**Six-axis handling arm, 50 kg**

**Who it is for**
- System integrators who build machine-tending and palletising cells and sell them on. They install and repair the arm on site, with hand tools.
- We expect to build 300 a year.

**What it must do**
- Carry 50 kg, with load moments up to 196 N m about the forearm's roll axis and the wrist's bend axis, and 127 N m about the tool flange's axis.
- Reach 1,956 mm from the base axis to the wrist centre.
- Turn at 150°/s or more at base, shoulder and elbow; forearm roll 190, wrist bend 225, flange 320°/s.
- Repeat within ±0.1 mm.
- Serve stations all round, with a blind sector of 10° at most.
- Bring the wrist to a point 1,000 mm behind the base axis and 1,000 mm up without turning the base.
- Tip the load 100° either way from the forearm.
- Enter a 320 mm square opening with the wrist straight.

**Limits**
- 700 kg at most, for a 1 t workshop crane.
- Base within 800 x 450 mm, sockets included, mating plugs not.
- No cable loops outside the arm. The harness must last two years in two shifts.
- Dust and oil mist around it; no grease on the goods.
- ISO 10218-1. If control fails at full speed and load, the base, shoulder and elbow axes must still be halted.
- It knows its position after a month without power.
- Any motor can be changed without dismantling a reducer.

**What it fits**
- Tools to ISO 9409-1-100-6-M8.
- Our control cabinet: six servo drives, three-phase 380 V, one power and one signal hood of size 10B, M8 earth.
- Tool supply at the elbow: eight-pole 24 V socket, 8 mm air hose.
- M20 bolts in a concrete floor.

**Shop and suppliers**
- A general machine shop with gear cutting, sheet metal, welding and painting. Foundries, forges, moulders, heat treaters and drive makers are within reach.

## Design

**What the load asks of each axis**

The moments tell me where the load sits: 196 N m / 490 N puts its centre 400 mm beyond the wrist's bend axis. I split the reach as 150 mm from base axis to shoulder, 750 mm of lower arm, and a 1,050 mm forearm set 110 mm above the elbow axis. Stretched, that gives 150 + 750 + √(1,050² + 110²) = 1,956 mm.

The shoulder is the hard joint. The load alone asks 490 N x 2.2 m = 1,080 N m. I estimate the links beyond it at 270 kg with a mean lever of 0.7 m, another 1,850 N m. That makes about 2,900 N m just to hold still. A 30 N m motor through 129:1 at 80% efficiency gives 3,090 N m continuously, and the reducer allows 7,800 at peak. The continuous margin is thin. A spring balancer would ease it, but it would stand behind the lower arm, just where the arm has to lean back. I take the larger motor instead.

The elbow needs 490 x 1.45 = 710 N m for the load and roughly 400 for forearm and wrist, against 1,490 rated. At the wrist, 196, 196 and 127 N m meet 255, 280 and 167. The base axis lifts nothing: its 4,900 N m peak accelerates about 500 kg m² of stretched arm, so full speed takes about 0.3 s.

All six reducers are bought cycloidal units with their own main bearings and seals. The forearm hangs on the roll reducer, so I specify that one with a crossed-roller bearing for 1,960 N m. Load and links put about 830 N m on it at rest.

**Getting the forearm over its own shoulder**

To reach the point behind the base, the elbow must fold about 180° upward; I allow 200°. A forked lower arm would have to straddle an elbow 226 mm wide and the elbow motor beside it, with a second limb to carry. I use a single limb on one side, so the forearm swings past it. The offset twists the limb, so it is a closed box of 205 x 150 mm with walls of about 12 mm. Even the full shoulder moment bends it to only 2,900 N m / 443 cm³ = 7 MPa; stiffness sets its size.

The harness crosses from lower arm to elbow in a tube of 86 mm, 254 mm from the elbow axis. At full fold the tube's edge stands 68 mm behind the line between the axes. A box centred on that line would reach 102 mm back and be struck. I bow the box forward, so its back lies at 47 mm.

**Keeping the wrist small**

Three 1.2 kW motors at the wrist would weigh 14 kg at 1.05 m, or 148 N m more on the elbow. Even one 100 mm frame set on top of a wrist 226 mm high would miss the 320 mm opening. I put them behind the elbow, where they act as a slight counterweight. The price is three concentric members: a short roll tube of 45 mm, a bend tube of 30 mm and a flange shaft of 18 mm, the last two running down the forearm to bevel gears. The flange shaft turns at 365/6 x 57 = 3,470 rpm. Two small bearings steady it inside the bend tube, which by my estimate lifts its first whirl above 5,000. It is a drawn tube with turned ends, since over 1.1 m of slender bar is poor work on a lathe.

The forearm tube is 107 mm outside and 87 inside. Load bending where its root cone ends is 443 N m / 67.7 cm³ = 6.5 MPa. The tilting body is a fork, cut away so that it clears the forearm at 115° either way.

**Castings, gears and joints**

Base, turret and lower arm are ductile iron, more than twice as stiff as aluminium. From the elbow outward every kilogram loads two joints, so those housings are A356. At 300 a year, sand casting with cores suits these hollow shapes. Die-casting tools would not be used enough, and weldments would need many seams and straightening. I draw the base and the lower arm with 1° of draft, and leave 3 mm of stock on most machined faces.

Gears are 16MnCr5, hobbed or milled, then case-hardened and superfinished. I don't grind the flanks, so the teeth are cut thin to allow for the quench. On the base pair that is 0.25 mm of backlash as cut. At full reach it becomes 0.25 / 120 / 34.86 x 1,956 = 0.12 mm, and I expect the quench to take up about half. The gears will also be louder than ground ones.

Screws carry joint torque by friction, pilots centre the parts, and diamond pins only clock them. The lower arm has 27 M12 screws on the shoulder reducer. Gear rooms are closed by O-rings, lip seals, a gasket or a rubber cap, with 19 grease plugs.

**Cables through three moving joints**

The base motor stands 150 mm off the axis and drives through a 24:96 pair, which frees a 62 mm bore for the harness. On that axis the bundle twists over 511 mm of straight run. If that run took everything, the twist would be 178° / 0.511 m = 348°/m, and the cables are rated for 360.

Shoulder and elbow have no such length. There the harness lies in one loose turn inside the lower arm and the duct beside it, 450 and 520 mm long between ties, which opens and closes. The jackets are left off in those turns so that the cores bend easily. No cable or hose runs past the roll axis; the tool's socket and air union sit on the elbow motor's cover.

**Stopping a runaway**

A fixed stop at the base would cost too much angle. A 28 mm dog meeting a 28 mm finger at 209 mm radius blocks 7.6° each side, before any buffer. So the finger is on a slider that the dog pushes from either side, until an aluminium tube meets its bracket at 180°. The tube and the slider's friction take about 65 kN over 53 mm, 3.45 kJ, against 3.15 kJ of arm, load and drive.

Shoulder and elbow use aluminium cups on the lower arm. A shoulder cup has 550 mm² of wall, so about 150 kN over 22 mm, 3.3 kJ against 2.6. An elbow cup takes 1.1 kJ against 0.92. All are replaced after a hit.

**Putting it together and taking it apart**

The turret goes onto the base with its reducer, then the base motor, the shoulder's reducer and motor, and the lower arm. Elbow, forearm and wrist are built on the bench and hoisted on as one. The harness is laid in then, at mid-range, before the ducts and covers close over it. Each geared motor's pinion passes through its own mounting hole, the largest wrist pinion being 64 mm in a hole of 68. The shoulder and elbow input shafts come out with their motors. Pin holes on every axis restore zero afterwards. The arm must be propped first, since the brake leaves with the motor. A prop can slip or be forgotten. A yellow sign on the shoulder barrel, beside the motor, and another on the elbow motor's cover say to secure the arm first. They hold nothing, so before release shoulder and elbow each need a bolt-on lock that holds at whatever angle the arm has stopped, the shoulder's for twice the estimated 2,900 N m. The tool must come off before a wrist motor does, or it can drop about the axis which that motor holds; the rear cover needs a sign for that.

**Against the brief**

- Payload and moments: met on torque at elbow and wrist, not shown at the shoulder. That holds at about 94% of its continuous rating, on estimated link masses, so these must be worked out from the model before release, and both motor and reducer enlarged if the margin goes, since the reducer is rated for only 3,136 N m. Fast cycles at full stretch need a heat test. The tilting moments on the base, shoulder and elbow reducers' main bearings are still to be checked with their maker.
- Reach: met, 1,956 mm.
- Speeds: met on motor speed and ratio, which allow 172, 186, 186, 357, 321 and 439°/s; I limit the axes to 171, 171, 171, 215, 251 and 365. The reducers' makers must still confirm those speeds.
- Repeatability: to be tested; the base gear pair is the first suspect, and its flanks must be ground if it proves at fault.
- Blind sector: met, 4°.
- Point behind the base: met, with 20° of elbow travel to spare.
- Tipping: met, 115°.
- Opening: met; the wrist is 284 mm wide and 226 high.
- Mass: not shown; about 600 kg against 700 is an estimate, so the pieces must be summed from the model, and the arm is to be weighed.
- Base: met, about 700 x 390 mm.
- Cable loops: missed on the turret, where the bundle and the leads to the base and shoulder motors arch in the open. The bundle still twists there up to its upper tie; beyond the tie nothing flexes in the open, and no loop hangs outside the joints. A removable sheet-metal hood must enclose the arches before release; its clearance under the folded forearm has to be checked, and the shoulder motor's heat test run with it on.
- Harness life: to be tested. The two loops are the least proven thing here.
- Dust and grease: to be tested.
- ISO 10218-1: not shown while the hard stops fall short, as below; once they are resized, to be tested, together with the cabinet's stop circuit.
- Halting a runaway: missed with a motor still pushing, otherwise to be tested. With the drives cut off, the shoulder's and elbow's energies hold on paper; the base's margin is only 9%, on an estimated crushing force, and so proves nothing yet. They don't hold with a motor still pushing: at the base, the motor's peak of 64 N m x 139 = 8,900 N m, gear losses left out, x 0.053 / 0.209, adds up to 2.26 kJ, and 5.41 meets 3.45. Tube, cups and bracket must be resized for full motor torque and crash-tested before release, which loads the anchors harder. The wrist axes have no hard stops.
- Position memory: met on paper. A month at 0.3 mA is 0.22 Ah, a small part of one AA lithium cell, and the board takes two, so one can be changed while the other holds.
- Motor change: met, with hex keys, since every screw on the way has a socket head; other repairs with hand tools are still to be tried. At shoulder and elbow the reducer stands open at its input meanwhile and must be kept clean.
- Tool flange (six M8 on 100 mm), cabinet hoods (two 10B housings), earth (M8 stud), tool supply (eight poles, 8 mm hose) and M20 floor bolts (22 mm holes): met. There are eight bolts; a hit on a shoulder stop pulls an end pair with about 150 x 0.228 / 0.44 / 2 = 39 kN each, so the anchors must be chosen for that, scaled up to the resized cups.

The model doesn't have these changes yet: it lacks the turret hood, the rear cover's sign, the shoulder and elbow locks and the anchors for the resized cups, and its stop tube, cups and bracket are still sized for drives cut off.

design.py (build123d, millimetres) builds the pieces and their assembly, and ends with product, the parts list, where each made piece names the folder of its shop programs. Its other words: bodies: what moves as one, the first standing still; joins: how the copies of a body hold; joints: a tree, each at 0 in the pose drawn; stops: copies that meet at the end of a range; couples: gears, screws, belts and cables; cables: drawn only; order: each copy with the way it comes from, and how far; show: about six seconds of the product at work; stands: false if it is held, hung or bolted down; mounted: what a wall, door or bench holds; yearly: how many are made in a year; spec: the ratings, loads, sizes and flows of such a product; drives: what moves each axis; tools: tool points with their payload. Part 1 of 5:

FILE: design.py
"""Six-axis handling arm, 50 kg payload, 1956 reach."""

import functools
import math
from collections import namedtuple

from build123d import *


# ---------------------------------------------------------------- axes
J2_X, J2_Z = 150, 565
ARM, OFFSET, FOREARM, HAND = 750, 110, 1050, 195
LEAN, RISE = 15.5, 27.5
J2_RANGE, J3_RANGE, OVERRUN = (-90, 130), (-200, 75), 1  # forward from upright, down from level; the buffers meet so far beyond
J2 = (J2_X, J2_Z)
J4 = (0, OFFSET)

# ---------------------------------------------------------------- shop sizes
STOCK = 3  # on cast faces that are machined
DRAFT = 1
SPOT, EAR_T = 2, 7  # on spot faces, and what is left of a cover's ear
FACE_CUT = 8  # room that a facing cut clears
LEAD = 0.5  # lead-in chamfers
TIGHT, SNUG, GRIP = 0.02, 0.01, 0.03  # pressed rings and dowels in their seats; thin inner rings on k5 journals; the large bevel, the J6 shaft's ends and the cheek's bearing
PLAY, WIDE_PLAY = 0.04, 0.1  # pilots, off the spigot
THINNED, J1_THINNED, BEVEL_THINNED = 0.04, 0.05, 0.03  # each gear's teeth as cut, in modules; the quench takes up about half of it
SHIM = 0.5  # the DIN 988 shims that set each bevel's mesh, picked in steps of 0.1
PITCH = {3: 0.5, 4: 0.7, 5: 0.8, 6: 1, 8: 1.25, 10: 1.5, 12: 1.75, 16: 2, 20: 2.5}
CLEAR = {3: 3.4, 4: 4.5, 5: 5.5, 6: 6.6, 8: 9, 10: 11, 12: 13.5, 16: 17.5, 20: 22}
HEAD = {3: 5.5, 4: 7, 5: 8.5, 6: 10, 8: 13, 10: 16, 12: 18, 16: 24}
SOCKET = {3: 2.5, 4: 3, 5: 4, 6: 5, 8: 6, 10: 8, 12: 10, 16: 14}
SINK = {4: 8, 5: 10, 6: 11, 8: 14, 10: 18, 12: 19, 16: 26}
CORD, GROOVE_W, GROOVE_DEEP = 3, 4, 2.3  # O-rings
CORNER_CORD, CORNER = 2, 2.8  # an O-ring at a spigot's root, and the chamfer that squeezes it
DOWEL, DOWEL_IN = 8, 10  # ISO 2338
DIAMOND_FLAT, DIAMOND_ANGLE, DIAMOND_PLAY = 2.8, 30, 0.03  # the relieved end of a diamond pin: four flats, so far from its axis, leave two lands of 2
PLUG_D, PLUG_PITCH, PLUG_L, PLUG_SUNK, SKIN = 10, 1, 8, 1, 2  # DIN 906 grease plugs; their holes start clear of the cast skin
TIE_REACH, TIE_FOOT, LUG_T, LUG_REACH = 22, 4, 1, 22  # harness ties and earth lugs, from their screws
Tie = namedtuple("Tie", "wide high corner lift")  # the bundle in a tie, and its middle above the seat
TIE, LARGE_TIE, BAND_W, BAND_T = Tie(28, 24, 3, 16), Tie(40, 40, 8, 35), 8, 1.5
BUSH_HOLE, BUSH_BORE, BUSH_DEEP = 100, 94, 8  # the harness bushes at J2 and J3
GAUGE, GAUGE_DEEP = 6, 8  # H7 holes for the zeroing pins
Fitting = namedtuple("Fitting", "head thread pitch line")  # of the tool's supply lines
TOOL_SOCKET, AIR_UNION, FITTING_L = Fitting(22, 16, 1.5, 7), Fitting(17, 14, 1, 8), 12

# ---------------------------------------------------------------- bought drives
Servo = namedtuple("Servo", "frame corner flange spigot circle bolt shaft reach key tapped stator brake brake_d encoder encoder_d seal lead flute")
J1_MOTOR = Servo(180, 30, 18, 114.3, 200, 12, 32, 58, 10, 10, 165, 55, 180, 45, 90, 124, 14, 34)
J2_MOTOR = J1_MOTOR._replace(corner=12, stator=195, brake=66, encoder=94, encoder_d=118, flute=12)
J3_MOTOR = J1_MOTOR._replace(stator=125, brake=45, encoder=36, lead=11)
WRIST_MOTOR = Servo(100, 14, 10, 95, 115, 8, 19, 44, 6, 6, 95, 38, 68, 27, 56, 78, 8, 19)
SPIGOT, SHOULDER = 4, 5  # a motor's spigot and its shaft's shoulder, from the flange
SIGNAL = 6  # encoder cables

# Lengths run back from the output face: to the front and the back of the flange, and over all.
Reducer = namedtuple("Reducer", "flange body output front back length circle count bolt sunk pilot bore")
J1_GEAR = Reducer(340, 270, 260, 3, 91, 99, 306, 9, 16, 23, 130, 76)
J2_GEAR = Reducer(325, 284, 270, 56, 86, 125, 304, 16, 10, 11, 100, 32)
J3_GEAR = Reducer(238, 202, 186, 54, 80, 101, 221, 16, 8, 9, 80, 32)
J4_GEAR = Reducer(200, 160, 150, 10, 30, 72, 182, 16, 8, 0, 80, 36)
J5_GEAR = Reducer(159, 134, 118, 30, 46, 65, 147, 16, 6, 0, 0, 0)
J6_GEAR = Reducer(148, 124, 108, 28, 41, 56, 136, 16, 5, 0, 0, 0)
J1_RATIO, J2_RATIO, J3_RATIO, J4_RATIO, J5_RATIO, J6_RATIO = 34.86, 129, 129, 36.57, 57, 57
PILOT, PILOT_RING = 4, 5  # height of an output's spigot; its O-ring is so much larger, and lies inside the screws

BEARINGS = {"6006": (30, 55, 13), "6202": (15, 35, 11), "6302": (15, 42, 13), "6703": (17, 23, 4), "6818": (90, 115, 13),
            "6902": (15, 28, 7), "6906": (30, 47, 9), "6909": (45, 68, 12)}
Key = namedtuple("Key", "wide high long sunk")  # DIN 6885 form B, whose square ends leave the whole flank to bear
KEY_5, KEY_6, KEY_8 = Key(5, 5, 14, 3), Key(6, 4, 16, 2), Key(8, 5, 16, 3)
Clip = namedtuple("Clip", "seat groove wide thick back lug")  # DIN 472 in bores; a plain snap ring on the bevels' hubs
CLIP_42, CLIP_47, CLIP_68 = Clip(42, 44.5, 1.85, 1.75, 4.1, 5.9), Clip(47, 49.5, 1.85, 1.75, 4.4, 6.4), Clip(68, 71, 2.65, 2.5, 6.1, 7.8)
SNAP_RING = Clip(45, 43.8, 1.6, 1.5, 2.3, 0)

# ---------------------------------------------------------------- base
SOLE_L, SOLE_W, SOLE_T = 430, 390, 30
SOLE_NOTCH = (0, 80, 8)  # in the near edge: from, to, deep
SOLE_BACK, SOLE_BACK_HALF = -274, 181  # the sole runs on beside the connector box
BASE_D, BASE_TOP, BASE_WALL, BASE_ROOF, TUNNEL_TOP = 340, 146, 16, 108, 120
RIB_REACH, RIB_W, RIB_GROOVE = 240, 56, 14
TAIL_X, TAIL_KNEE, TAIL_STEP, TAIL_HALF, TAIL_END_HALF, TAIL_TOP = -450, -312, -234, 120, 70, 160
FLOOR_BOLTS = [(x, side * y) for x, y in ((190, 92), (92, 171), (-92, 171), (-250, 157)) for side in (1, -1)]  # M20
FLOOR_SEAT_D = 40  # spot faces for their ISO 7089 washers
CARRIER_CIRCLE, CARRIER_COUNT, J1_DOWEL = 200, 9, (0, -84)
SLEEVE_D, SLEEVE_BORE, SLEEVE_FOOT, SLEEVE_TOP, SLEEVE_CIRCLE = 70, 62, 130, 332, 88
PANEL_W, PANEL_H, PANEL_T, PANEL_Z = 132, 146, 5, 86
PANEL_SCREWS = [(y, PANEL_Z + z) for y in (-60, 60) for z in (-62, 62)]
# Two size 10B bulkhead housings lie one over the other, and their single levers open away from each other
INLET_L, INLET_W, INLET_H, INLET_PITCH, INLET_Y, INLET_Z = 93, 43, 29, (83, 32), 13, (113, 57)
LEVER_HALF, LEVER_T, LEVER_REACH = 37.5, 2, 45  # as it lies open
USER_Y, EARTH_Z, NUT_H = -48, 52, 6.8  # the tool's fittings stand over the M8 bonding stud
USER_INLETS = [(TOOL_SOCKET, (USER_Y, 116)), (AIR_UNION, (USER_Y, 84))]
BOX_X, BOX_L, BOX_W, BOX_H, BOX_WALL = -338, 166, 128, 75, 5
BOX_EARS = [(x, y) for x in (-52, 52) for y in (-73, 73)]
BOARD_L, BOARD_W, BOARD_T, BOARD_X, BOARD_LIFT = 110, 80, 1.6, -328, 10
CELLS, CELL_PEGS = [(-10, 16), (-10, -16)], [(2.75, 6), (49.25, -6)]  # AA holders
BOARD_HOLES = [(x, y) for x in (-50, 50) for y in (-35, 35)]
LEAD_HOLE, LEAD_HOLE_D = (-402, 0), 16
# The J1 stop: the turret's dog pushes a slider along a rod, from either side, until a crush tube meets the bracket at 180 degrees.
# The tube and the slider's friction then take about 65 kN over 53 mm, or 3.45 kJ. At full speed the stretched arm with its load
# carries 2.25 kJ, and the centre gear and the rotor 0.9 more
STOP_X, STOP_L, STOP_WALL, STOP_FLOOR, STOP_H = -209, 40, 20, 37, 86
STOP_HOLES, STOP_SUNK = [(0, y) for y in (-78, -42, 42, 78)], 17
ROD_D, ROD_Z, ROD_PLAY = 30, 64, 0.2
SLIDER_W, SLIDER_L, SLIDER_H, SLIDER_SOCKET = 46, 48, 50, 4
FINGER_W, FINGER_T, FINGER_H, FINGER_CORNER, DOG_T = 20, 28, 21, 6, 28
RIM_RELIEF, RIM_RELIEF_HALF = 4, 60  # beside the dog, where the finger runs out toward the rim as the tube folds
CRUSH_D, CRUSH_WALL, CRUSH_L = 40, 3, 80
STOP_TRAVEL = (FINGER_T + DOG_T) / 2
STOP_SPAN = SLIDER_L + 2 * (CRUSH_L - SLIDER_SOCKET + STOP_TRAVEL)
STOP_W = STOP_SPAN + 2 * STOP_WALL

# ---------------------------------------------------------------- turret
PLATE_D, PLATE_Z, PLATE_TOP, PLATE_WEB, PLATE_RIM = 486, 237, 278, 258, 9
COLUMN_D, COLUMN_TOP, TURRET_WALL, DECK = 336, 470, 14, 325
PEDESTAL = (40, 156, -131, -25)
BARREL_D, BARREL_FACE, BARREL_BACK, CRADLE_END, NECK_D, J2_MOTOR_Y = 344, -133, -35, 60, 236, 20
LUG_TOP, LUG_W, FRONT_EYE, REAR_EYE = 641, 72, (344, 25), (-179, -95)
HORN, HORN_NEAR = (216, 275, 745), -83  # lug on the barrel: from, to, top
J1_MOTOR_ANGLE, J1_MOTOR_Z = 140, 345
J1_MODULE, J1_WHEEL, J1_PINION, J1_TEETH_Z, J1_TEETH_W = 2.5, 96, 24, 262, 24
J1_INPUT_D, J1_INPUT_TOP, J1_WHEEL_CIRCLE, J1_BEARING_Z, J1_SEAL_Z = 150, 258, 126, 292, 308
J1_PINION_ROOM, J1_ROOM_FLOOR, J1_ROOM_WALL = 76, 253, 8
J2_OUTPUT_Y = -187
LOCK_CIRCLE, LOCK_ANGLES = 410, (35, 85, 190, 285)  # M10, for the transport locks
WARNING_SIGN = (44, 135)  # on the barrel's back, beside the motor, from J2
SPOUT_X, SPOUT_Z, SPOUT_Y, SPOUT_FLANGE = (-119, -42), (294, 420), -243, 10
SPOUT_SCREWS = [(x, z) for x in (-130, -31) for z in (315, 370)]
DUCT_SLOPE, DUCT_HALF, DUCT_FACE, DUCT_BACK, DUCT_WALL, COLLAR_D = 31, 57, -399, -354, 6, 148
HATCH_L, HATCH_W, HATCH_T, HATCH_RIM, HATCH_PAD, HATCH_OFF = 152, 106, 3, 16, 4, 156  # in the duct's back, so far from J2
HATCH_SCREWS = [(u, v) for u in (-62, 0, 62) for v in (-45, 45)]
STANDOFF, STANDOFF_D, STANDOFF_L = (50, -2), 8.7, 12  # clinched into the hatch, for a tie

# ---------------------------------------------------------------- lower arm: z along it, x forward
ARM_NEAR, ARM_FAR, ARM_PARTING, ARM_WALL, ARM_EDGE = -300, -150, -215, 12, 15
ARM_BACK, ARM_FRONT, ARM_HEEL, ARM_KNEE = -47, 158, 115, 610
DISC_D, DISC_NEAR, DISC_STEP, DISC_FAR, DISH_D = 330, -238, -188, -137, 252
DRUM_D, DRUM_NEAR, DRUM_MOUTH, DRUM_FLOOR = 156, -335, 130, -220
HUB_D, HUB_NEAR, HUB_FLOOR, HUB_SKIRT, HUB_MOUTH = 226, -311, -245, -176, 150
FRONT_PAD, BACK_PAD, HEEL_LUG = (ARM_FRONT + 13, 510, 548), (ARM_BACK - 26, 575, 622), (-222, 120, 178)  # on the flanks: face, from, to
ARM_RAMP, ARM_HEAD_NEAR = (530, 615), -308  # the near face climbs to the hub
J2_GROUPS, J2_ROWS = (30, 150, 270), ((226, 6, 11), (180, 3, 15))  # circle, screws, degrees between them
JACK_CIRCLE, JACK_ANGLES = 200, (210, 330)  # M8, to force the arm off its pilot
J3_OUTPUT_Y, J3_CIRCLE, J3_COUNT, OUTPUT_DOWEL = -225, 124, 12, (0, 66)
J3_DOWEL = (0, J3_CIRCLE / 2)
# The J2 and J3 stops: dogs on the arm's far side carry aluminium cups, which are struck end on and fold up
# A J2 cup takes 150 kN over 22 mm, or 3.3 kJ; the stretched arm, its load, the rotor and their fall bring 2.6 kJ, and stop in 4.6 degrees.
# A J3 cup takes 60 kN over 18 mm, or 1.1 kJ, against 0.92 kJ.
Buffer = namedtuple("Buffer", "d wall long floor screw y")
J2_BUFFER, J3_BUFFER = Buffer(40, 5, 42, 5, 8, -108), Buffer(26, 3, 32, 4, 6, -133)
J2_STRIKES, J3_STRIKES = (-78, 350), (226, 157)  # along the rear lug and up the pedestal; out along the gusset and the lug
J2_DOG = [(108, 151, 3), (171, 207, 4), (171, 226, 4), (126, 272, 4), (117, 272, 3), (117, 204, 3), (102, 190, 4), (102, 157, 3)]
J2_DOG_SLOPE = [(176, ARM_FAR), (138, J2_BUFFER.y + J2_BUFFER.d / 2)]  # its front tapers from root to tip
J2_DOG_FOOT = [(102, 140, 8), (156, 148, 8), (170, 165, 8), (170, 225, 4), (125, 271, 4), (102, 271, 8)]
J3_DOGS = [[(-31, 507, 3), (12, 502, 6), (16, 538, 6), (-22, 542, 3)], [(-22, 560, 3), (-31, 598, 3), (-71, 598, 6), (-64, 562, 6)]]
DOG_BACKING, SEAT_CUTTER, BUFFER_SCREW_L = 30, 16, 16  # the wall under a dog; the end mill that cuts a cup's seat; its screw
NAME_PLATE = [(1, 309), (81, 263), (74, 467), (6, 491)]

# ---------------------------------------------------------------- elbow: x along the forearm
ELBOW_WALL, ELBOW_BACK, ELBOW_HALF, ELBOW_LOW, ELBOW_HIGH, ELBOW_CORNER = 9, -100, 113, -17, 228, 28
SHELL = [(ELBOW_BACK, ELBOW_HALF, ELBOW_LOW, ELBOW_HIGH, ELBOW_CORNER), (150, 108, -2, 228, 40), (232, 104, 6, 230, 56)]
RING_D, RING_FACE, RING_BACK, WAIST_D = 260, -145, -106, 236
NOSE_D, J4_OUTPUT_X = 203, 312
KEEL_NEAR, J3_MOTOR_Y, KEEL_R = -25, 72, 145
KEEL = [(-99, -107, 12), (0, -181, KEEL_R), (91, -113), (121, -113, 12), (150, -80, 12), (150, 30, 12), (75, 100, 14), (-79, 100, 14), (-99, 80, 14)]
KEEL_EARS = [(-110, -45), (-110, -85), (-52, -147), (128, 66)]
CHEEK_BLOCK = (96, 185, -100, 24, -115)
CROSS_TUBE, CROSS_TUBE_D, CROSS_TUBE_BORE, CROSS_TUBE_END = (182, 177), 86, 50, -314
GUSSET_ANGLE, GUSSET, J3_LUG, J3_LUG_FACE = 55, (165, 207, 246), (140, 178, -39), -145  # the J3 stops: the gusset's tip, step and end; the lug's sides and face
KEEL_PAD = (34, -62, 10, 7)  # on the keel's front, beside the cover: from y, from z, to z, high
EYE_BOSS, EYE_BOSS_FACE = (166, 85), -124
CROWN_X, CROWN_D, CROWN_TOP = 188, 28, 236  # the boss on top, with a grease plug
J3_COVER_L, COVER_WALL = 217, 5
OUTLETS = [(TOOL_SOCKET, (103, -20)), (AIR_UNION, (155, -20))]
J3_LEAD_HOLE, J3_LEAD_HOLE_D = (110, -20), 40  # as cast, it passes the J3 power plug
MOTOR_PLATE_T, MOTOR_RADIUS, MOTOR_ANGLE = 20, 66, 38
PLATE_SCREWS = [(-86, 210), (0, 212), (86, 210), (-68, 97), (-62, -2), (47, 15)]
PLATE_DOWELS = [(-44, 212), (44, 212)]
GEAR_ROOM_D, PINION_ROOMS, SEAL_LAND = 104, (64, 66, 72), 5
GEAR_ROOM_END = -23  # machined round the seats of the J4 tube's and the J4 pinion's bearings
WINDOW = (-80, 48, 42, 76)  # cable way through the motor plate: y, z, wide, high
HOOD = [(ELBOW_BACK - 1, ELBOW_HALF, ELBOW_LOW, ELBOW_HIGH, ELBOW_CORNER), (-172, 111.5, -15.5, 226, 28), (-258, 108, -14, 201, 28), (-290, 94, -11, 182, 28)]
HOOD_SCREW_Y = 62
WRIST_MODULE, WHEEL_W = 2, 14
J4_PAIR, J5_PAIR, J6_PAIR = (46, 20, -44), (41, 25, -70), (36, 30, -90)  # wheel, pinion, back of the teeth
J4_TUBE, J5_TUBE, J6_TUBE, J6_SHAFT = (45, 34), (30, 22), (18, 11), 15
J6_SPIGOT, J6_SPIGOT_L, J6_PIN = 12, 30, 4  # each end of the J6 shaft is pressed into its tube and pinned
J4_BEARING_X, J4_TIP_X, J4_TUBE_END, J5_WHEEL_STEP = -8, -18, 270, -63
J4_HUB_D, J4_NOSE_D, J4_NOSE_L = 58, 53, 5  # the J4 wheel's nose passes inside the circlip's lugs
TUBE_GAP = 1  # the J5 tube ends short of the J6 shaft's end bearings
STEADY_AT, STEADY_FLOAT, STEADY_PLAY = 132, 4, 0.02  # the J6 shaft's steady bearings: from the J5 tube's ends, and free in its bores
SUPPORT_WASHER = (J6_SHAFT, 21, 1.5)  # DIN 988, on each shoulder of the J6 shaft
DUCT_ROOT_R, DUCT_TIP_R, DUCT_HIGH, LID_HIGH, DUCT_COLLAR_D = 60, 45, 28, 20, 178
CHANNEL, CHANNEL_MOUTH = (42, 27), (60, 53, 33)  # its radii at both ends; it opens out round the J3 loop: length and radii
LID_SCREWS = [(52, -53), (52, 53), (200, -48), (200, 48)]
CROSS_TUBE_CIRCLE, CROSS_TUBE_ANGLES = 70, (0, 100, -100)

# ---------------------------------------------------------------- forearm and wrist
ROOT_D, ROOT_SEAT, CONE_END, TUBE_D, TUBE_BORE = 160, 398, 545, 107, 87
ROOT_ROW, ROOT_PITCH, POCKET_W, POCKET_FLOOR, ROOT_DOWEL = 63, 18, 58, 54.5, (0, 56)
ROOT_SEAL_X, ROOT_BEARING_X, ROOT_CAST_X = 323, 330, J4_OUTPUT_X - STOCK - 1
PADS, PAD_HIGH = (585, 795), 64
HEAD_R, HEAD_HALF, HEAD_CIRCLE, HEAD_RING, HEAD_PILOT = 60, 55, 88, 100, 74
HEAD_DOWELS, HEAD_WAYS, WAY_D = (0, 180), (45, -45), 5  # angles on the screws' circle; the ways lead grease out of the J5 reducer
END_MOUTH, END_MOUTH_X, END_BORE, END_CAP_T = 76, 48, 70, 10
Bevel = namedtuple("Bevel", "module teeth width front back_d back")  # mitre gears, from the apex
LARGE_BEVEL, SMALL_BEVEL = Bevel(3, 20, 9, 26.5, 52, 37), Bevel(2.5, 15, 7, 16, 20, 27)
LARGE_HUB_END, SMALL_HUB_END, NOSE_15 = 80, 31, 19  # a hub's nose bears on the inner ring alone
LOCK_L, LOCK_SCREW_AT, LOCK_SCREW_L, LOCK_NECK = 14, 54.5, 20, 62  # the ring between the large bevel's bearings
J5_STUB_D, J5_STUB = 25, (39, 61)  # the J5 reducer's input, from the apex
FORK_GAP, TILT_RING_D, TILT_RING_FACE, TILT_RING_BORE, TILT_NOSE_D, BEND = 58, 226, -108, 176, 150, 115
BEAD_D, BEAD_X = 168, (113, 120)  # round the root of the nose
HAUNCH = [(24, -104, 30, 104, 2.8), (76, -99, 62, 91, 2.4), (124, -76, 74, 75.5, 2)]  # x, near, far, half height, fullness
CHEEK_FACE, CHEEK_R, CHEEK_END, SPUR_SPAN, SPUR_TEETH, SPUR_Y, SPUR_W = 88, 48, 128, 92, 23, 90, 12
CHEEK_SCREWS = [(x, s * z) for x, z in ((-26, 32), (40, 41), (104, 40)) for s in (1, -1)]
CHEEK = [(-CHEEK_R, -CHEEK_R, CHEEK_R - 1), (CHEEK_END, -CHEEK_R, 26), (CHEEK_END, CHEEK_R, 26), (-CHEEK_R, CHEEK_R, CHEEK_R - 1)]
SPUR_ROOM_R, GASKET_T, GASKET_SET = 28, 1, 0.8  # the gasket free, and squeezed
TRUNNION_FLANGE, TRUNNION_SEAT, TRUNNION_FLANGE_T, TRUNNION_CIRCLE, TRUNNION_END = 62, 48, 6, 54, 84  # its flange is sunk in the forearm
CHEEK_SEAL, CHEEK_SEAL_Y, CHEEK_BEARING_Y = (45, 65, 8), 61, 70  # the seal and the bearing each stand on a step of the cheek's bore
GEAR_COVER_H, GEAR_COVER_BOSS, GEAR_COVER_PLUGS = 31, 38, [(-12, 0), (104, 0)]
J5_OUTPUT_Y, CAP_CIRCLE, CAP_CLOCK, CAP_RIM, CAP_FACE, CAP_DOME = -134, 210, -5, -120, -154, (192, 160)
CAP_ROWS = [(x, z) for x in (-28, 0, 28) for z in (-29, 29)]
CAP_SUNK, CAP_WASHER, CAP_RING = 9, (10.5, 20, 2), 16
J5_DOWEL, RIM_DOWEL_ANGLE, RIM_DOWEL_CIRCLE, RIM_DOWEL_IN = (0, 48), 22.5, 201, 6
FLANGE_D, FLANGE_T, FLANGE_CIRCLE, FLANGE_PILOT, FLANGE_FIX = 125, 20, 100, 63, 44  # ISO 9409-1-100-6-M8
FLANGE_DOWEL, FLANGE_SPIGOT = (-40, 0), 26
WASHER_D, WASHER_T = 22, 3
PINION_WASHER_T, WIDE_WASHER = 5, (10.5, 30, 2.5)

# ---------------------------------------------------------------- zeroing
# With the lower arm upright and the forearm level, one pin passes both holes of J1, J2 or J3; the two pins of J4, J5 or J6 meet one straight edge
J1_GAUGE, J1_GAUGE_D = (150, 150), 8
J2_GAUGE, J3_GAUGE = (88, 160), (0, -136)  # from their axes
J4_GAUGES, J5_GAUGE_Y, J6_GAUGES, J6_GAUGE_ANGLE = (265, 325), -76, (124, 185), 67.5


# ================================================================ places
def polar(radius, angle, centre=(0, 0)):
    return centre[0] + radius * math.cos(math.radians(angle)), centre[1] + radius * math.sin(math.radians(angle))


def ring(circle, count, start=0, centre=(0, 0)):
    return [polar(circle / 2, start + 360 * k / count, centre) for k in range(count)]


def shifted(points, by):
    return [(u + by[0], v + by[1]) for u, v in points]


def on(side, level, points=((0, 0),)):
    """Places on a face that looks toward side, z out of the metal. Points are (y, z), (x, z) or (x, y)."""
    k = "XYZ".index(side[1])
    normal = [float(side[0] + "1") * (i == k) for i in range(3)]
    return [Plane((*p[:k], level, *p[k:]), x_dir=(0, 1, 0) if k == 0 else (1, 0, 0), z_dir=normal).location for p in map(tuple, points)]


def at(side, level, point=(0, 0)):
    return on(side, level, [point])[0]


def up(place, level):
    return place * Pos(0, 0, level)


def around(place, points, level=0):
    return [place * Pos(u, v, level) for u, v in points]


def hood_screws(top, bottom):
    x = ELBOW_BACK - MOTOR_PLATE_T / 2
    return on("+Z", top, [(x, -HOOD_SCREW_Y), (x, HOOD_SCREW_Y)]) + [at("-Z", bottom, (x, 0))]


def seat_of(size):
    """The N7 bore for that bearing's outer ring."""
    return BEARINGS[size][1] - TIGHT


def case_holes(gear):
    return ring(gear.circle, gear.count, 180 / gear.count)


def motor_holes(motor):
    return ring(motor.circle, 4, 45)


ARM_AT = Pos(J2_X, 0, J2_Z) * Rot(0, -LEAN, 0)
ELBOW_AT = ARM_AT * Pos(0, 0, ARM) * Rot(0, LEAN - RISE, 0)
FORE_AT = ELBOW_AT * Pos(0, 0, OFFSET)
WRIST_AT = FORE_AT * Pos(FOREARM, 0, 0)

J1_MOTOR_XY = polar(J1_MODULE * (J1_WHEEL + J1_PINION) / 2, J1_MOTOR_ANGLE)
J1_MOTOR_SEAT = at("+Z", J1_MOTOR_Z, J1_MOTOR_XY) * Rot(0, 0, J1_MOTOR_ANGLE)
J1_FACE = at("-Z", BASE_TOP) * Rot(0, 0, -J1_MOTOR_ANGLE)
J2_FACE, J3_FACE = at("-Y", J2_OUTPUT_Y, J2), at("-Y", J3_OUTPUT_Y)
J4_FACE, J5_FACE, J6_FACE = at("+X", J4_OUTPUT_X, J4), at("-Y", J5_OUTPUT_Y), at("+X", HAND - FLANGE_T)
J2_SCREWS = [polar(circle / 2, group + step * (k - (count - 1) / 2)) for group in J2_GROUPS for circle, count, step in J2_ROWS for k in range(count)]
J3_SCREWS = ring(J3_CIRCLE, J3_COUNT, 15)
CARRIER_SCREWS = ring(CARRIER_CIRCLE, CARRIER_COUNT)
POCKET_ANGLES = (45, 135, 225, 315)
ROOT_SCREWS = [polar(t, angle + 90, polar(ROOT_ROW, angle)) for angle in POCKET_ANGLES for t in (-ROOT_PITCH, 0, ROOT_PITCH)]
MOTOR_FACE_X = ELBOW_BACK - MOTOR_PLATE_T
J4_MOTOR_YZ, J5_MOTOR_YZ, J6_MOTOR_YZ = (polar(MOTOR_RADIUS, angle, J4) for angle in (MOTOR_ANGLE, 180 - MOTOR_ANGLE, 270))
WRIST_MOTORS = [J4_MOTOR_YZ, J5_MOTOR_YZ, J6_MOTOR_YZ]
DUCT_ANGLE, DUCT_SPAN = math.degrees(math.atan2(CROSS_TUBE[1], CROSS_TUBE[0])), math.hypot(*CROSS_TUBE)
DUCT_SEAT = at("-Y", CROSS_TUBE_END) * Rot(0, 0, DUCT_ANGLE)
DUCT_SCREWS = [polar(CROSS_TUBE_CIRCLE / 2, angle, (DUCT_SPAN, 0)) for angle in CROSS_TUBE_ANGLES]
INLETS = [(-INLET_Y, z - PANEL_Z) for z in INLET_Z]
INLET_HOLES = [(sx * INLET_PITCH[0] / 2, sy * INLET_PITCH[1] / 2) for sx in (1, -1) for sy in (1, -1)]
EARTH_HOLE = (-USER_Y, EARTH_Z - PANEL_Z)
HEAD_SCREWS = [polar(HEAD_CIRCLE / 2, angle) for angle in range(0, 360, 30) if angle not in HEAD_DOWELS]
HEAD_PINS, HEAD_WAY_HOLES = ([polar(HEAD_CIRCLE / 2, angle) for angle in angles] for angles in (HEAD_DOWELS, HEAD_WAYS))
TRUNNION_SCREWS = ring(TRUNNION_CIRCLE, 4, 45)
HATCH_SEAT = at("+Y", DUCT_BACK + HATCH_PAD, polar(-HATCH_OFF, DUCT_SLOPE, J2)) * Rot(0, 0, -DUCT_SLOPE)
SOCKET_BACK = at("-Z", -FITTING_L)
J2_BUSH_SEAT = at("+Y", DUCT_BACK + 3, J2)
J6_GAUGE_TURN = Rot(J6_GAUGE_ANGLE, 0, 0)

# The faces that the buffers strike at both ends of J2 and of J3, and from them each buffer's seat, all as seen from the lower arm.
J2_STRUCK = [Rot(0, OVERRUN - J2_RANGE[0], 0) * Pos(-J2_X, 0, -J2_Z) * at("+Z", LUG_TOP, (J2_STRIKES[0], J2_BUFFER.y)),
             Rot(0, -OVERRUN - J2_RANGE[1], 0) * Pos(-J2_X, 0, -J2_Z) * at("+X", PEDESTAL[1], (J2_BUFFER.y, J2_STRIKES[1]))]
J3_STRUCK = [Pos(0, 0, ARM) * Rot(0, J3_RANGE[0] - OVERRUN - GUSSET_ANGLE, 0) * at("+Z", 0, (J3_STRIKES[0], J3_BUFFER.y)),
             Pos(0, 0, ARM) * Rot(0, J3_RANGE[1] + OVERRUN, 0) * at("-Z", J3_LUG[2], (J3_STRIKES[1], J3_BUFFER.y))]
BUFFER_SEATS = {buffer: [face * at("-Z", buffer.long) for face in faces] for buffer, faces in ((J2_BUFFER, J2_STRUCK), (J3_BUFFER, J3_STRUCK))}

# Grease plugs, each with the wall that its hole goes through. Every gear room has an inlet and an outlet that open from outside;
# the two in the lower arm close the holes that hold it on the mill, and vent the first fill
BASE_PLUGS = [(Rot(0, 0, 100) * at("+X", BASE_D / 2, (0, SLEEVE_FOOT + 6)), 107)]
TURRET_PLUGS = [(at("+Z", DECK, (20, 100)), 37)] + [(at("+Y", BARREL_BACK, polar(130, angle, J2)), 25) for angle in (90, -20)]
ARM_PLUGS = [(at("-Y", HUB_FLOOR - 1, (0, ARM)), 32), (at("-Y", DRUM_FLOOR - 1), 32)]
ELBOW_PLUGS = [*[(Rot(0, -angle, 0) * at("+X", RING_D / 2, (-120, 0)), 35) for angle in (202.5, 292.5)],
               (at("+Y", NOSE_D / 2 + 2, (235, OFFSET)), 30), (at("+Z", CROWN_TOP, (CROWN_X, 0)), 102),
               (at("+Y", ELBOW_HALF, (ELBOW_BACK + 9, J4_MOTOR_YZ[1])), 33), (at("+Z", ELBOW_HIGH, (ELBOW_BACK + 9, -62)), 52)]
HEAD_PLUGS = [(at(side, level, (FOREARM, 0)), 30) for side, level in (("+Z", HEAD_R), ("-Z", -HEAD_R))]
HAND_PLUGS = [(Rot(angle, 0, 0) * at("+Y", TILT_NOSE_D / 2 + 2, (106, 0)), 27) for angle in (50, -50)]
COVER_PLUGS = [(place, 16) for place in on("+Z", GEAR_COVER_BOSS, GEAR_COVER_PLUGS)]
CAP_PLUGS = [(at("+Z", -CAP_FACE), J5_OUTPUT_Y - CAP_FACE)]  # feeds the J5 reducer, which empties into the bevels' room

# A tie holds every lead on both sides of each of J1 to J3 that it passes; x runs from its screw to its band
BASE_TIE, BASE_EARTH = (at("-Z", TUNNEL_TOP, (TAIL_STEP - 2, y)) * Rot(0, 0, 180) for y in (0, 50))
TURRET_TIE = at("+Y", BARREL_BACK, (0, 612)) * Rot(0, 0, -90)  # on the J1 axis, at the top of the length that twists
LUG_TIE = at("+Y", REAR_EYE[1] + LUG_W / 2, (sum(SPOUT_X) / 2 - TIE_REACH, 570))
STANDOFF_SEAT = HATCH_SEAT * at("-Z", HATCH_T, STANDOFF)
HATCH_TIE = up(STANDOFF_SEAT, STANDOFF_L) * Rot(0, 0, -90)
DUCT_TIE = at("+Z", 10, (90, 4)) * Rot(0, 0, -90)
# At J2 and J3 the harness lies in a loose loop of one turn round the axis, which opens and closes as the joint moves.
# Each loop is tied on a floor of the lower arm: at that angle and radius
DRUM_TIE_AT, HUB_TIE_AT = (45, 42), (-30, 80)
DRUM_TIE, HUB_TIE = (at("-Y", floor, (0, z)) * Rot(0, 0, angle) * Pos(radius - TIE_REACH, 0)
                     for floor, z, (angle, radius) in ((DRUM_FLOOR - 1, 0, DRUM_TIE_AT), (HUB_FLOOR, ARM, HUB_TIE_AT)))
ARM_EARTH = at("-Y", DRUM_FLOOR - 1, (-22, 0)) * Rot(0, 0, 90)  # inside the J2 loop


# ================================================================ sketches
def outline(points):
    """A closed outline; a third number rounds that corner."""
    with BuildSketch() as sketch:
        Polygon(*[p[:2] for p in points], align=None)
        for p in points:
            if len(p) > 2:
                fillet(sketch.vertices().sort_by_distance((p[0], p[1], 0))[0], p[2])
    return sketch.face()


def box_outline(u0, u1, v0, v1, corner=0):
    return outline([(u, v, corner) if corner else (u, v) for u, v in ((u0, v0), (u1, v0), (u1, v1), (u0, v1))])


def disc(d, centre=(0, 0)):
    with BuildSketch() as sketch:
        with Locations(centre):
            Circle(d / 2)
    return sketch.face()


def link(span, first, second):
    """Two circles on the x axis, by their radii, and the tangents between them."""
    angle = math.degrees(math.acos((first - second) / span))
    a, b = polar(first, angle), polar(second, angle, (span, 0))
    with BuildSketch() as sketch:
        with BuildLine():
            ThreePointArc(a, (-first, 0), (a[0], -a[1]))
            Line((a[0], -a[1]), (b[0], -b[1]))
            ThreePointArc((b[0], -b[1]), (span + second, 0), b)
            Line(b, a)
        make_face()
    return sketch.face()


def grown(face, by):
    return Face(face.outer_wire().offset_2d(by))


def oval(x, y0, y1, half, fullness):
    """A section across x: fullness 2 is an ellipse, more is squarer."""
    bent = lambda value: math.copysign(abs(value) ** (2 / fullness), value)
    turns = [math.radians(15 + 30 * k) for k in range(12)]
    return Wire([Edge.make_spline([(x, (y0 + y1) / 2 + (y1 - y0) / 2 * bent(math.cos(t)), half * bent(math.sin(t))) for t in turns], periodic=True)])


# ================================================================ features of a body
def prism(axis, face, start, end, edges=(0, 0), draft=0):
    """The outline drawn along an axis from start to end; edges rounds its two ends, draft narrows it toward end."""
    plane = {"X": Plane.YZ.offset(start), "Y": Plane.XZ.offset(-start), "Z": Plane.XY.offset(start)}[axis]
    way = Vector(*[math.copysign(axis == name, end - start) for name in "XYZ"])
    placed = plane * face
    placed = placed if placed.normal_at().dot(way) > 0 else -placed
    solid = Solid.extrude_taper(placed, way * abs(end - start), draft) if draft else Solid.extrude(placed, way * abs(end - start))
    for pick, radius in zip((0, -1), edges):
        if radius:
            solid = solid.fillet(radius, solid.faces().sort_by(Axis((0, 0, 0), way))[pick].edges())
    return solid


def pad(axis, face, start, end, edges=(0, 0), draft=0, mode=Mode.ADD):
    add(prism(axis, face, start, end, edges, draft), mode=mode)


def boss(axis, d, start, end, centre=(0, 0), edges=(0, 0), draft=0, mode=Mode.ADD):
    pad(axis, disc(d, centre), start, end, edges, draft, mode)


def blend(part, level, radius):
    """Rounds the feet of what stands on the flat face at that height."""
    floor = max((face for face in part.faces().filter_by(Axis.Z) if abs(face.center().Z - level) < 1e-6), key=lambda face: face.area)
    add(part.solid().fillet(radius, [edge for wire in floor.inner_wires() for edge in wire.edges()]), mode=Mode.REPLACE)


def spun(points, axis="Z", centre=(0, 0)):
    """A body of revolution from (radius, level) points; a third number rounds that corner."""
    return at("+" + axis, 0, centre) * Solid.revolve(Plane.XZ * outline(points), 360, Axis.Z)


def lofted(rows, wall=0):
    """Rounded boxes across x, as (x, half width, bottom, top, corner), joined straight; with wall, the room inside."""
    return Solid.make_loft([(Plane.YZ.offset(x) * box_outline(wall - half, half - wall, low + wall, high - wall, corner - wall)).outer_wire()
                            for x, half, low, high, corner in rows], ruled=True)


# ================================================================ machined features
CUTS = []  # the machined features of the piece last built, in their order


def cut(kind, places, tool, **sizes):
    places = places if isinstance(places, list) else [places]
    CUTS.append({"kind": kind, "places": places, **sizes})
    add([place * tool for place in places], mode=Mode.SUBTRACT)


def point_of(d, angle=140):
    return d / 2 / math.tan(math.radians(angle / 2))


def faced(places, size, high=FACE_CUT):
    """A machined face: round, or (long, wide)."""
    shape = box_outline(-size[0] / 2, size[0] / 2, -size[1] / 2, size[1] / 2, 10.5) if isinstance(size, tuple) else disc(size)
    cut("face", places, prism("Z", shape, 0, high), size=size, high=high)


def bored(places, d, depth, lead=LEAD, fit=True):
    mouth = [(d / 2, -lead), (d / 2 + lead, 0)] if lead else [(d / 2, 0)]
    cut("bore", places, spun([(0, 0), (0, -depth), (d / 2, -depth), *mouth]), d=d, depth=depth, lead=lead, fit=fit)


def drilled(places, d, depth):
    cut("drill", places, spun([(0, 0), (0, -depth - point_of(d)), (d / 2, -depth), (d / 2, 0)]), d=d, depth=depth)


def spot_faced(places, d, depth):
    cut("sink", places, prism("Z", disc(d), 0, -depth), d=d, depth=depth)


def screw_holes(places, size, depth, sunk=0, above=0):
    """Clearance holes through depth. The head's seat lies sunk under the face; above clears a cast skin over it."""
    places = [up(place, above) for place in places]
    drilled(places, CLEAR[size], depth + above + 0.5)
    if sunk or above:
        spot_faced(places, SINK[size], sunk + above)


def tapped(places, size, depth):
    core, deeper = round((size - PITCH[size]) * 10 + 0.01) / 10, depth + 3 * PITCH[size]
    tool = spun([(0, 0), (0, -deeper - point_of(core)), (core / 2, -deeper), (core / 2, -depth), (size / 2, -depth), (size / 2, 0)])
    cut("tap", places, tool, d=size, depth=depth, core=core, deeper=deeper)


def reamed(places, tight=TIGHT, depth=DOWEL_IN + 1, size=DOWEL, kind="ream", angle=140):
    """A dowel's hole."""
    d, core, deeper = size - tight, size - 0.2, depth + 1
    tool = spun([(0, 0), (0, -deeper - point_of(core, angle)), (core / 2, -deeper), (core / 2, -depth), (d / 2, -depth), (d / 2, 0)])
    cut(kind, places, tool, d=d, depth=depth, core=core, deeper=deeper)


def gauge_hole(place, depth=GAUGE_DEEP, size=GAUGE):
    """For a zeroing pin; it starts clear of the cast skin."""
    reamed(up(place, SKIN), 0, SKIN + depth, size, "gauge", 118)


def fine_tapped(place, d, pitch, depth, deeper):
    core = d - pitch
    tool = spun([(0, 0), (0, -deeper - point_of(core, 118)), (core / 2, -deeper), (core / 2, -depth), (d / 2, -depth), (d / 2, 0)])
    cut("plug", place, tool, d=d, pitch=pitch, depth=depth, core=core, deeper=deeper)


def plug_holes(plugs):
    """M10 x 1, and the grease way behind it."""
    for place, wall in plugs:
        fine_tapped(up(place, SKIN), PLUG_D, PLUG_PITCH, SKIN + PLUG_SUNK + PLUG_L + 5 * PLUG_PITCH, SKIN + wall)


def fitting_hole(place, fitting, wall):
    fine_tapped(place, fitting.thread, fitting.pitch, wall + 2 * fitting.pitch, wall + 4 * fitting.pitch)


def clip_grooves(places, clip):
    """In a bore, each from its place outward."""
    cut("clip groove", places, prism("Z", disc(clip.groove), 0, clip.wide), d=clip.groove, wide=clip.wide, bore=clip.seat)


def snap_groove(level):
    """On a turned hub, from that level up."""
    cut("snap groove", Pos(0, 0, level), plain_ring(SNAP_RING.groove, SNAP_RING.seat + 1, SNAP_RING.wide), level=level, clip=SNAP_RING)


def harness_holes(*places):
    """For the screws of ties and earth lugs, on cast faces."""
    tapped([up(place, SKIN) for place in places], 6, SKIN + 11)


def ring_groove(places, bore):
    """The groove of an O-ring of that bore."""
    inner, outer = (bore + CORD - GROOVE_W) / 2, (bore + CORD + GROOVE_W) / 2
    cut("groove", places, spun([(inner, 0), (inner, -GROOVE_DEEP), (outer, -GROOVE_DEEP), (outer, 0)]), d=bore + CORD, wide=GROOVE_W, depth=GROOVE_DEEP)


def pocketed(places, long, wide, corner, depth):
    cut("pocket", places, prism("Z", box_outline(-long / 2, long / 2, -wide / 2, wide / 2, corner), 0, -depth), size=(long, wide), corner=corner, depth=depth)


def side_faced(seat, half, long):
    """A seat that stands along y, cut by the side of an end mill, to half on either side of its middle."""
    normal, along = Plane(seat).z_dir, Vector(0, 1, 0)
    place = Plane(seat.position + normal * SEAT_CUTTER / 2 + along * half, normal.cross(along), along).location
    slot = Pos(-long / 2, 0) * link(long, SEAT_CUTTER / 2, SEAT_CUTTER / 2)
    cut("flank", place, prism("Z", slot, 0, -2 * half), long=long, d=SEAT_CUTTER, depth=2 * half, name="seat of a buffer")


def relieved(place, long, wide, corner, depth):
    """Milled down all round what is left standing."""
    island = box_outline(-long / 2, long / 2, -wide / 2, wide / 2, corner)
    cut("outline", place, prism("Z", (grown(island, 20) - island).face(), 0, -depth), size=(long, wide), corner=corner, depth=depth)


def key_place(d, level):
    return at("+X", d / 2, (0, level)) * Rot(0, 0, 90)


def key_seat(d, levels, key):
    slot = Pos(-key.long / 2, 0) * link(key.long, key.wide / 2, key.wide / 2)
    cut("key seat", [key_place(d, level) for level in levels], prism("Z", slot, 1, -key.sunk), key=key)


def keyway(d, wide, proud, start, end):
    """The keyway of a hub, for a key that stands proud of its shaft."""
    reach = round(d / 2 + proud + 0.3, 1)
    cut("keyway", Location(), prism("Z", box_outline(0, reach, -wide / 2, wide / 2), start, end), wide=wide, reach=reach, start=start, end=end)


def motor_seat(place, motor, through, depth):
    bored(place, motor.spigot, SPIGOT + 1)
    bored(place, through, depth, 0, False)
    ring_groove(place, motor.seal)
    tapped(around(place, motor_holes(motor)), motor.bolt, 1.5 * motor.bolt + 2)


def steps(*rows):
    """(radius, level) points of a stepped shaft or bore, from rows of (diameter, from, to)."""
    return [(d / 2, level) for d, start, end in rows for level in (start, end)]


def turned(outside, inside=None, lead=LEAD):
    """A turned body about z. Both lists rise along z; each square outer corner has its lead-in."""
    loop = outside + (inside or [(0, outside[0][1]), (0, outside[-1][1])])[::-1]
    points = []
    for before, corner, after in zip(loop[-1:] + loop[:-1], loop, loop[1:] + loop[:1]):
        a, b = Vector(*before) - Vector(*corner), Vector(*after) - Vector(*corner)
        size = min(lead, a.length / 2.5, b.length / 2.5)
        if corner[0] and size > 0.1 and abs(a.dot(b)) < 1e-6 and b.cross(a).Z > 0:
            points += [tuple(Vector(*corner) + way.normalized() * size)[:2] for way in (a, b)]
        else:
            points.append(corner)
    CUTS.append({"kind": "turn", "points": points})
    add(spun(points))


def tooth_half(module, teeth, radius, backlash):
    """Half the angle of an involute tooth of 20 degrees at that radius, in radians."""
    pitch, involute = module * teeth / 2, lambda angle: math.tan(angle) - angle
    pressure = math.radians(20)
    return (math.pi * module - 2 * backlash) / (4 * pitch) + involute(pressure) - involute(math.acos(min(pitch * math.cos(pressure) / radius, 1)))


def tooth_gap(module, teeth, backlash):
    """One flank of a gap as (across, above the pitch circle), from the root out."""
    pitch = module * teeth / 2
    radii = (pitch - (0.95 + teeth / 800) * module, pitch + 0.1 * module, pitch + 1.15 * module)
    angles = [math.pi / teeth - tooth_half(module, teeth, radius, backlash) for radius in radii]
    return [(0, -1.25 * module)] + [(radius * math.sin(angle), radius * math.cos(angle) - pitch) for radius, angle in zip(radii, angles)]


def gap_wire(gap, place):
    root, foot, middle, tip = gap
    left, right = ([place(side * across, high) for across, high in (foot, middle, tip)] for side in (-1, 1))
    return Wire([Edge.make_three_point_arc(*left[::-1]), Edge.make_three_point_arc(left[0], place(*root), right[0]),
                 Edge.make_three_point_arc(*right), Edge.make_line(right[2], left[2])])

def spur_teeth(module, teeth, start, end, thinned=THINNED):
    """A tooth stands on +x, over the keyway."""
    backlash = thinned * module
    wire = gap_wire(tooth_gap(module, teeth, backlash), lambda across, high: (module * teeth / 2 + high, across, start - 0.5))
    gaps = [Rot(0, 0, 360 * (k + 0.5) / teeth) for k in range(teeth)]
    cut("spur", gaps, Solid.extrude(Face(wire), (0, 0, end - start + 1)), module=module, teeth=teeth, start=start, end=end, backlash=backlash)


def bevel_point(gear, across, high, share):
    """A point of the back cone's tangent plane, drawn toward the apex by share."""
    pitch, slant = gear.module * gear.teeth / 2, high * math.sqrt(0.5)
    return (pitch + slant) * share, across * share, (pitch - slant) * share


def bevel_inner(gear):
    return 1 - gear.width / (gear.module * gear.teeth * math.sqrt(0.5))


def bevel_blank(gear):
    """The toothed head from its front face to its back."""
    inner = bevel_inner(gear)
    tips = [bevel_point(gear, 0, gear.module, share)[::2] for share in (inner, 1)]
    heel = bevel_point(gear, 0, -1.5 * gear.module, 1)[::2]
    return [(sum(tips[0]) - gear.front, gear.front), *tips, heel, (gear.back_d / 2, heel[1]), (gear.back_d / 2, gear.back)]


def bevel_teeth(gear):
    gap = tooth_gap(gear.module, gear.teeth * math.sqrt(2), BEVEL_THINNED * gear.module)
    ends = [gap_wire(gap, lambda across, high: bevel_point(gear, across, high, share)) for share in (bevel_inner(gear) - 0.04, 1.02)]
    cut("bevel", [Rot(0, 0, 360 * (k + 0.5) / gear.teeth) for k in range(gear.teeth)], Solid.make_loft(ends, ruled=True), gear=gear, gap=gap)


# ================================================================ base
def tail_outline(start):
    return outline([(start, TAIL_HALF, 8), (TAIL_KNEE, TAIL_HALF, 30), (TAIL_X - 2 * STOCK, TAIL_END_HALF, 6), (TAIL_X - 2 * STOCK, -TAIL_END_HALF, 6),
                    (TAIL_KNEE, -TAIL_HALF, 30), (start, -TAIL_HALF, 8)])


@functools.cache
def base_body():
    low, top = -STOCK, BASE_TOP - 3
    side = [(SOLE_L / 2, SOLE_W / 2, 10), (-SOLE_L / 2, SOLE_W / 2, 8), (-SOLE_L / 2, SOLE_BACK_HALF, 4), (SOLE_BACK, SOLE_BACK_HALF, 10)]
    with BuildPart() as part:
        pad("Z", outline([(x, -y, corner) for x, y, corner in side[::-1]] + side), low, SOLE_T, (0, 3), DRAFT)
        pad("Z", box_outline(*SOLE_NOTCH[:2], -SOLE_W / 2 - 20, SOLE_NOTCH[2] - SOLE_W / 2, 6), SOLE_T + 1, low - 1, draft=DRAFT, mode=Mode.SUBTRACT)
        boss("Z", BASE_D + 4, low, BASE_TOP + STOCK, draft=DRAFT)
        blend(part, SOLE_T, 6)
        rib = prism("Z", box_outline(BASE_D / 2 - 30, RIB_REACH + 2, -RIB_W / 2 - 1, RIB_W / 2 + 1, 6), SOLE_T - 5, top, (0, 3), DRAFT)
        flute = spun([(0, SOLE_T + 2), (RIB_GROOVE / 2, SOLE_T + 2), (RIB_GROOVE / 2 + 2.5, top + 1), (0, top + 1)], centre=(RIB_REACH + 3, 0))
        add([Rot(0, 0, angle) * rib.cut(flute) for angle in POCKET_ANGLES])
        pad("Z", box_outline(TAIL_STEP - 20, -60, 4 - TAIL_HALF, TAIL_HALF - 4, 8), low, top, (0, 3), DRAFT)
        pad("Z", tail_outline(TAIL_STEP), low, TAIL_TOP + STOCK, draft=DRAFT)
        pad("Z", box_outline(TAIL_STEP - 4, STOP_X + STOP_L / 2 + 2, 10 - TAIL_HALF, TAIL_HALF - 10, 5), top - 2, BASE_TOP + STOCK, draft=DRAFT)
    return part.solid()


@functools.cache
def base_core():
    """The room under the top, the cable tunnel and the window at the back"""
    with BuildPart() as part:
        boss("Z", BASE_D - 2 * BASE_WALL, -STOCK, BASE_ROOF, edges=(0, 12))
        boss("Z", SLEEVE_BORE - 2 * STOCK, BASE_ROOF - 5, BASE_TOP + STOCK)
        pad("Z", box_outline(TAIL_STEP - 40, -60, 20 - TAIL_HALF, TAIL_HALF - 20, 12), -STOCK, TUNNEL_TOP, (0, 10))
        pad("Z", box_outline(-BASE_D / 2 + 14, 0, -TAIL_HALF, TAIL_HALF), BASE_ROOF, BASE_ROOF + 20, mode=Mode.SUBTRACT)
        boss("Z", SLEEVE_BORE - 2 * STOCK, BASE_ROOF - 5, BASE_TOP + STOCK)
        pad("Z", outline([(TAIL_STEP - 16, TAIL_HALF - 18, 12), (TAIL_KNEE, TAIL_HALF - 18, 14), (TAIL_X + 18, TAIL_END_HALF - 10, 12), (TAIL_X + 18, 10 - TAIL_END_HALF, 12),
                          (TAIL_KNEE, 18 - TAIL_HALF, 14), (TAIL_STEP - 16, 18 - TAIL_HALF, 12)]), -STOCK, TAIL_TOP - 17, (0, 8))
        pad("X", box_outline(USER_Y - 11, INLET_Y + INLET_L / 2 - 5, INLET_Z[1] - INLET_W / 2, INLET_Z[0] + INLET_W / 2, 6), TAIL_X - 2 * STOCK, TAIL_X + 40)
    return part.solid()


def base_casting():
    with BuildPart() as part:
        add(base_body())
        add(base_core(), mode=Mode.SUBTRACT)
    return part.solid()


def make_base():
    with BuildPart() as part:
        add(base_casting())
        faced(at("-Z", 0, ((TAIL_X + SOLE_L / 2) / 2, 0)), (SOLE_L / 2 - TAIL_X + 30, SOLE_W + 20))
        screw_holes(on("-Z", BASE_ROOF, CARRIER_SCREWS), 16, BASE_TOP - BASE_ROOF + STOCK, 2, 2)
        faced(at("+Z", TAIL_TOP, ((TAIL_X + TAIL_STEP) / 2, 0)), (TAIL_STEP - TAIL_X + 24, 2 * TAIL_HALF + 20))
        faced(at("+Z", BASE_TOP, ((BASE_D / 2 + TAIL_STEP) / 2 + 3, 0)), (BASE_D / 2 - TAIL_STEP + 4, BASE_D + 20))
        bored(at("+Z", BASE_TOP), J1_GEAR.pilot, BASE_TOP - SLEEVE_FOOT)
        bored(at("+Z", SLEEVE_FOOT), SLEEVE_D, SLEEVE_FOOT - BASE_ROOF + 2, CORNER)
        ring_groove(at("+Z", BASE_TOP), J1_GEAR.pilot + PILOT_RING)
        plug_holes(BASE_PLUGS)
        harness_holes(BASE_TIE, BASE_EARTH)
        tapped(on("+Z", SLEEVE_FOOT, ring(SLEEVE_CIRCLE, 4, 45)), 5, 12)
        reamed(at("+Z", BASE_TOP, J1_DOWEL))
        tapped(on("+Z", BASE_TOP, shifted(STOP_HOLES, (STOP_X, 0))), 16, BASE_TOP - TUNNEL_TOP + 4)
        gauge_hole(at("+Z", BASE_TOP - 3, J1_GAUGE), 2 * J1_GAUGE_D, J1_GAUGE_D)
        tapped(on("+Z", TAIL_TOP, shifted(BOX_EARS, (BOX_X, 0))), 5, 19)
        tapped(on("+Z", TAIL_TOP, shifted(BOARD_HOLES, (BOARD_X, 0))), 3, 8)
        drilled(at("+Z", TAIL_TOP, LEAD_HOLE), LEAD_HOLE_D, 22)
        bored(on("+Z", SOLE_T + SKIN, FLOOR_BOLTS), FLOOR_SEAT_D, SKIN + SPOT, 0, False)
        screw_holes(on("+Z", SOLE_T - SPOT, FLOOR_BOLTS), 20, SOLE_T - SPOT)
        faced(at("-X", TAIL_X, (0, TAIL_TOP / 2)), (2 * TAIL_END_HALF + 30, TAIL_TOP + 24))
        tapped(on("-X", TAIL_X, PANEL_SCREWS), 5, 11)
    return part.solid()


def make_cable_sleeve():
    """Keeps the harness out of the J1 grease"""
    with BuildPart() as part:
        turned(steps((SLEEVE_D - PLAY, -6, 0), (104, 0, 6), (SLEEVE_D, 6, SLEEVE_TOP - SLEEVE_FOOT)), steps((SLEEVE_BORE, -6, SLEEVE_TOP - SLEEVE_FOOT)), 1)
        screw_holes(on("-Z", 0, ring(SLEEVE_CIRCLE, 4, 45)), 5, 6)
    return part.solid()


def make_j1_stop():
    """The bracket, whose two walls the rod ties together"""
    with BuildPart() as part:
        Box(STOP_L, STOP_W, STOP_H, align=(Align.CENTER, Align.CENTER, Align.MIN))
        high = STOP_H - STOP_FLOOR + 14
        centre = (0, STOP_FLOOR + high / 2)
        pocketed([at("+X", STOP_L / 2, centre), at("-X", -STOP_L / 2, centre)], STOP_SPAN, high, 6.5, STOP_L / 2 + 0.5)
        screw_holes(on("+Z", STOP_FLOOR, STOP_HOLES), 16, STOP_FLOOR, STOP_SUNK)
        bored([at("+Y", STOP_W / 2, (0, ROD_Z)), at("-Y", -STOP_W / 2, (0, ROD_Z))], ROD_D, STOP_WALL + 0.5)
    return part.solid()


def make_stop_rod():
    """A little shorter than the bracket, so that its screws draw the washers onto the walls"""
    half = STOP_W / 2 - 0.5
    with BuildPart() as part:
        turned(steps((ROD_D - ROD_PLAY, -half, half)), lead=0.3)
        tapped([at("+Z", half), at("-Z", -half)], 10, 24)
    return part.solid()


def make_stop_slider():
    """About the rod's axis. Its sole keeps it upright on the bracket's floor"""
    sole = STOP_FLOOR - ROD_Z + ROD_PLAY
    top = STOP_FLOOR - ROD_Z + SLIDER_H + FINGER_H
    ends = [at("+Y", SLIDER_L / 2), at("-Y", -SLIDER_L / 2)]
    with BuildPart() as part:
        pad("Z", box_outline(-SLIDER_W / 2, SLIDER_W / 2, -SLIDER_L / 2, SLIDER_L / 2), sole, top)
        relieved(at("+Z", top), FINGER_W, FINGER_T, FINGER_CORNER, FINGER_H)
        bored(ends, CRUSH_D + ROD_PLAY, SLIDER_SOCKET, fit=False)
        bored(up(ends[0], -SLIDER_SOCKET), ROD_D, SLIDER_L - 2 * SLIDER_SOCKET + 0.5)
    return part.solid()


def make_crush_tube():
    """It folds up in an overrun, and is then changed"""
    with BuildPart() as part:
        with BuildSketch():
            Circle(CRUSH_D / 2)
            Circle(CRUSH_D / 2 - CRUSH_WALL, mode=Mode.SUBTRACT)
        extrude(amount=CRUSH_L)
    return part.solid()


def make_connector_plate():
    with BuildPart() as part:
        with BuildSketch():
            RectangleRounded(PANEL_W, PANEL_H, 5)
            with Locations(*shifted(PANEL_SCREWS, (0, -PANEL_Z))):
                Circle(CLEAR[5] / 2, mode=Mode.SUBTRACT)
            with Locations(EARTH_HOLE):
                Circle(CLEAR[8] / 2, mode=Mode.SUBTRACT)
            with Locations(*INLETS):
                RectangleRounded(INLET_L - 22, INLET_W - 8, 2, mode=Mode.SUBTRACT)
        extrude(amount=PANEL_T)
        tapped(on("+Z", PANEL_T, [hole for inlet in INLETS for hole in shifted(INLET_HOLES, inlet)]), 4, PANEL_T + 2)
        for fitting, (y, z) in USER_INLETS:
            fitting_hole(at("+Z", PANEL_T, (-y, z - PANEL_Z)), fitting, PANEL_T)
    return part.solid()


def cup_casting(face, high, wall, edge, ears, ear_d, draft=DRAFT):
    """A cover that is open at z = 0, with ears for its screws."""
    with BuildPart() as part:
        pad("Z", face, -STOCK, high, (0, edge), draft)
        for ear in ears:
            root = face.outer_wire().closest_points(Vertex(*ear, 0))[0] - Vector(ear)
            pad("Z", Pos(ear) * Rot(0, 0, math.degrees(math.atan2(root.Y, root.X))) * link(root.length + 8, ear_d / 2, ear_d / 2), -STOCK, EAR_T + SPOT, draft=2 * DRAFT)
        pad("Z", grown(face, -wall), -STOCK, high - wall, (0, max(edge - wall, 2)), draft, Mode.SUBTRACT)
    return part.solid()


def battery_box_casting():
    return cup_casting(box_outline(-BOX_L / 2, BOX_L / 2, -BOX_W / 2, BOX_W / 2, 12), BOX_H, BOX_WALL, 5, BOX_EARS, 24)


def make_battery_box():
    with BuildPart() as part:
        add(battery_box_casting())
        faced(at("-Z", 0), (BOX_L + 20, BOX_W + 60))
        screw_holes(on("+Z", EAR_T, BOX_EARS), 5, EAR_T, above=SPOT + 0.5)
    return part.solid()


def make_backup_board():
    """Holds the encoders' back-up cells"""
    with BuildPart() as part:
        with BuildSketch():
            Rectangle(BOARD_L, BOARD_W)
            with Locations(*BOARD_HOLES):
                Circle(1.6, mode=Mode.SUBTRACT)
            with Locations(*[peg for cell in CELLS for peg in shifted(CELL_PEGS, cell)]):
                Circle(1.3, mode=Mode.SUBTRACT)
        extrude(amount=BOARD_T)
    return part.solid()
